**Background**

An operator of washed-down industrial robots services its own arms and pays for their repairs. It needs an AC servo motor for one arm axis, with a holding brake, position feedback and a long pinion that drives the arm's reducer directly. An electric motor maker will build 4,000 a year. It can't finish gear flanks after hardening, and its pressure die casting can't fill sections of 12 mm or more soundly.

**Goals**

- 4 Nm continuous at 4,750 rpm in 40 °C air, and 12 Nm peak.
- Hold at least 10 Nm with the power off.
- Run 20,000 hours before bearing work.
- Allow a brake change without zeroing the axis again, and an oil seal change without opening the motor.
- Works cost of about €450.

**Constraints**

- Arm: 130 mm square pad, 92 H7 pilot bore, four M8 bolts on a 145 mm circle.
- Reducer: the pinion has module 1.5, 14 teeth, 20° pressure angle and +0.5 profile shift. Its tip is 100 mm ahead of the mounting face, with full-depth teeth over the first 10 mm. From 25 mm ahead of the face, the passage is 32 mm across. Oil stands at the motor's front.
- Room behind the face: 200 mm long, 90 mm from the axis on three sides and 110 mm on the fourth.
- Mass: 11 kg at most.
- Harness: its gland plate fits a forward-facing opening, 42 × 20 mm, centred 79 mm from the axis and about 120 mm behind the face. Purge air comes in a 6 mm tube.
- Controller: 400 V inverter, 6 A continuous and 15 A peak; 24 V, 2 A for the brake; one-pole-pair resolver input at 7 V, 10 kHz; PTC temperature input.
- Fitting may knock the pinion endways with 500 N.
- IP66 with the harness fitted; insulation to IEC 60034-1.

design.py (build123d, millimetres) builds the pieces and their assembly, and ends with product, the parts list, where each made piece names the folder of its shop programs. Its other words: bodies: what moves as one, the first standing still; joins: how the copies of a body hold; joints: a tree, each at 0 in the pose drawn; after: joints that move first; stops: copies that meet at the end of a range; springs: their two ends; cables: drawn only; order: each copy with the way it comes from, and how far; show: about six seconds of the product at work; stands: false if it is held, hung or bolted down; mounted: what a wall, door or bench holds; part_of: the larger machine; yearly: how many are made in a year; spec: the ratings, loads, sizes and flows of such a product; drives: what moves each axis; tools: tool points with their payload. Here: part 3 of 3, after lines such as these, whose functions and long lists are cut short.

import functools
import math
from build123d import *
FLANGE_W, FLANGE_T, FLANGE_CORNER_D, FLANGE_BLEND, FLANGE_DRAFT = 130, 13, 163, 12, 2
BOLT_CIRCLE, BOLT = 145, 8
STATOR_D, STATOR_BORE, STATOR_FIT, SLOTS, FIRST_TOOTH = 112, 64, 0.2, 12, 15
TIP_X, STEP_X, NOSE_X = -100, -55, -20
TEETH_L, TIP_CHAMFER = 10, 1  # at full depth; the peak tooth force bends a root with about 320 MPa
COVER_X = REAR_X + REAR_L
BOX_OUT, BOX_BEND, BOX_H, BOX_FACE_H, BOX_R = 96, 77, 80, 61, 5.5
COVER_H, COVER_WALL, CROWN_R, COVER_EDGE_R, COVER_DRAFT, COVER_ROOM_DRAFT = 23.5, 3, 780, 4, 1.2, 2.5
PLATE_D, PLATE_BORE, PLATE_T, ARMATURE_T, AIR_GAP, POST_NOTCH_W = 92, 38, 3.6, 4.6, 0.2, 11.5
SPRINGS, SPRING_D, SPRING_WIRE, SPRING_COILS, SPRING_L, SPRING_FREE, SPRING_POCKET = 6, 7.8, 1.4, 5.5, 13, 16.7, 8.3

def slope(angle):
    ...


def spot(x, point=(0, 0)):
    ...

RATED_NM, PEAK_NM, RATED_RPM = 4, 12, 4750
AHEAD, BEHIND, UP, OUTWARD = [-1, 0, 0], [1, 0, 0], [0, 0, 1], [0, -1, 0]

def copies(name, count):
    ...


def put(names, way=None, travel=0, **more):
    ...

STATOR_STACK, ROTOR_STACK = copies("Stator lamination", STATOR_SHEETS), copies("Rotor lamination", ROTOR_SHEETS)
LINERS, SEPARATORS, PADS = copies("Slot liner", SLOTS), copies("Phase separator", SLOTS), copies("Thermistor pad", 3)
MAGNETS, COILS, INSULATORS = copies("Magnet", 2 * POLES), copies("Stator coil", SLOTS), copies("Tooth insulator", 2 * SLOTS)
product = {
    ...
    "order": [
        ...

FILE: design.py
        {"group": "stator", "steps": [
            put(STATOR_STACK[0]),
            *[put(sheet, BEHIND, 10) for sheet in STATOR_STACK[1:]],
            put(LINERS, BEHIND, 70),
            put(INSULATORS[:SLOTS], AHEAD, 15),
            put(INSULATORS[SLOTS:], BEHIND, 15),
            put(COILS, in_place="wound"),
            put(SEPARATORS, BEHIND, 85),
            put(PADS, BEHIND, 15),
            put(copies("Thermistor", 3), BEHIND, 15),  # then the whole is varnished under vacuum
            put("Stator housing-1", AHEAD, 100),  # at 170 C, where it has 0.19 of play, and shrunk on
            put("Dowel-1", AHEAD, 10),
            put("Dowel-2", BEHIND, 10),
        ]},
        {"group": "rear end", "steps": [
            put("Rear housing-1"),
            put("Rear bearing bush-1", AHEAD, 20),
            put("Rear O-ring-1", AHEAD, 20),
            put("Window edging-1", AHEAD, 20),
            put("Wave spring-1", AHEAD, 20),
            put(["Dowel-3", "Dowel-4"], BEHIND, 10),
        ]},
        {"group": "disc", "steps": [put("Disc core-1"), put("Friction disc-1", BEHIND, 10)]},  # in the mould
        {"group": "brake", "steps": [
            put("Brake body-1"),
            put("Brake pin-1", BEHIND, 25),
            put("Lead grommet-1", BEHIND, 10),
            put("Brake coil-1", AHEAD, 20),
            put(copies("Brake spring", SPRINGS), AHEAD, 20),
            put(copies("Brake spacer", 3), AHEAD, 15),
            put("Brake armature-1", AHEAD, 15),
            put("@disc", AHEAD, 15),  # on a mandrel in the body's bore, until the springs clamp it in the middle
            put("Brake plate-1", AHEAD, 15),
            put(copies("Plate screw", 3), AHEAD, 25),  # they take three turns before the springs begin to press
        ]},
        put("Front flange-1"),
        put("Front bearing bush-1", BEHIND, 25),
        put("Front O-ring-1", BEHIND, 15),
        put("@rotor", BEHIND, 125),
        put(copies("Retainer screw", 4), BEHIND, 160),
        put("@stator", BEHIND, 165),
        put(copies("Flange screw", 4), AHEAD, 30),
        put("@rear end", BEHIND, 75),
        put(copies("Housing washer", 4), BEHIND, 35),
        put(copies("Housing screw", 4), BEHIND, 50),
        put("Brake hub-1", BEHIND, 60),
        put("Hub circlip-1", BEHIND, 45),
        put("@brake", BEHIND, 55),  # closed; the ribs centre it, and the pinion is turned until the spline enters
        put("Resolver carrier-1", BEHIND, 30),
        put(copies("Brake washer", 3), BEHIND, 25),
        put(copies("Brake screw", 3), BEHIND, 50),
        put(["Resolver stator-1", "Resolver rotor-1"], BEHIND, 25),
        put("Nut washer-1", BEHIND, 10),
        put("Shaft nut-1", BEHIND, 10),
        put("Earth lug-1", BEHIND, 30),
        put("Earth washer-1", BEHIND, 30),
        put("Earth screw-1", BEHIND, 35),
        put("Plug bracket-1", BEHIND, 30),
        put(copies("Bracket screw", 2), BEHIND, 30),
        put(["Power plug-1", "Signal plug-1"], path=[[0, -12, 0], [20, 0, 0]]),  # the leads' crimped contacts then click in from the back
        # Phasing: the brake is opened, a direct current from U to V pulls the rotor to its zero, and the resolver's stator is turned until it reads zero.
        put(copies("Resolver clamp", 3), BEHIND, 15),
        put(copies("Clamp screw", 3), BEHIND, 20),
        put("Cover O-ring-1", BEHIND, 25),
        put("Rear cover-1", BEHIND, 25),
        put(copies("Cover screw", 5), BEHIND, 35),
        put("Air elbow-1", [slope(COVER_DRAFT), 0, 1], 15),
        put("Lip seal-1", AHEAD, 95),
        put(copies("Screw sealant", 4), in_place="poured"),
        put("Pilot O-ring-1", AHEAD, 100),
        put(["Rating label-1", "Warning label-1"], UP, 20),
    ],
    "show": [
        {"move": {"brake": AIR_GAP}, "seconds": 0.4},
        {"move": {"rotor": 1080}, "seconds": 2.4},
        {"move": {"rotor": 900}, "seconds": 0.8},
        {"move": {"rotor": 0}, "seconds": 2},
        {"move": {"brake": 0}, "seconds": 0.4},
    ],
    "stands": False,
    "mounted": ["Front flange-1"],
    "part_of": "industrial robot",
    "spec": {
        "size": [COVER_X + COVER_H - TIP_X, FLANGE_W / 2 + BOX_OUT, None],
        "grams": 9000,
        "volts": 400,  # the inverter's mains; the brake has 24 V and the resolver 7 V of their own
        "watts": 2000,
        "mates": [["Front flange-1", f"PCD {BOLT_CIRCLE}"], ["Rear cover-1", "G1/8"]],  # the port holds the elbow, which takes a 6 mm tube
        "loads": [{"joint": "rotor", "newton_metres": PEAK_NM},
                  {"on": "Pinion-1", "newtons": 1200, "way": [0, 0, -1], "at": spot(TIP_X + TEETH_L / 2)}],  # tooth force at peak torque
    },
}
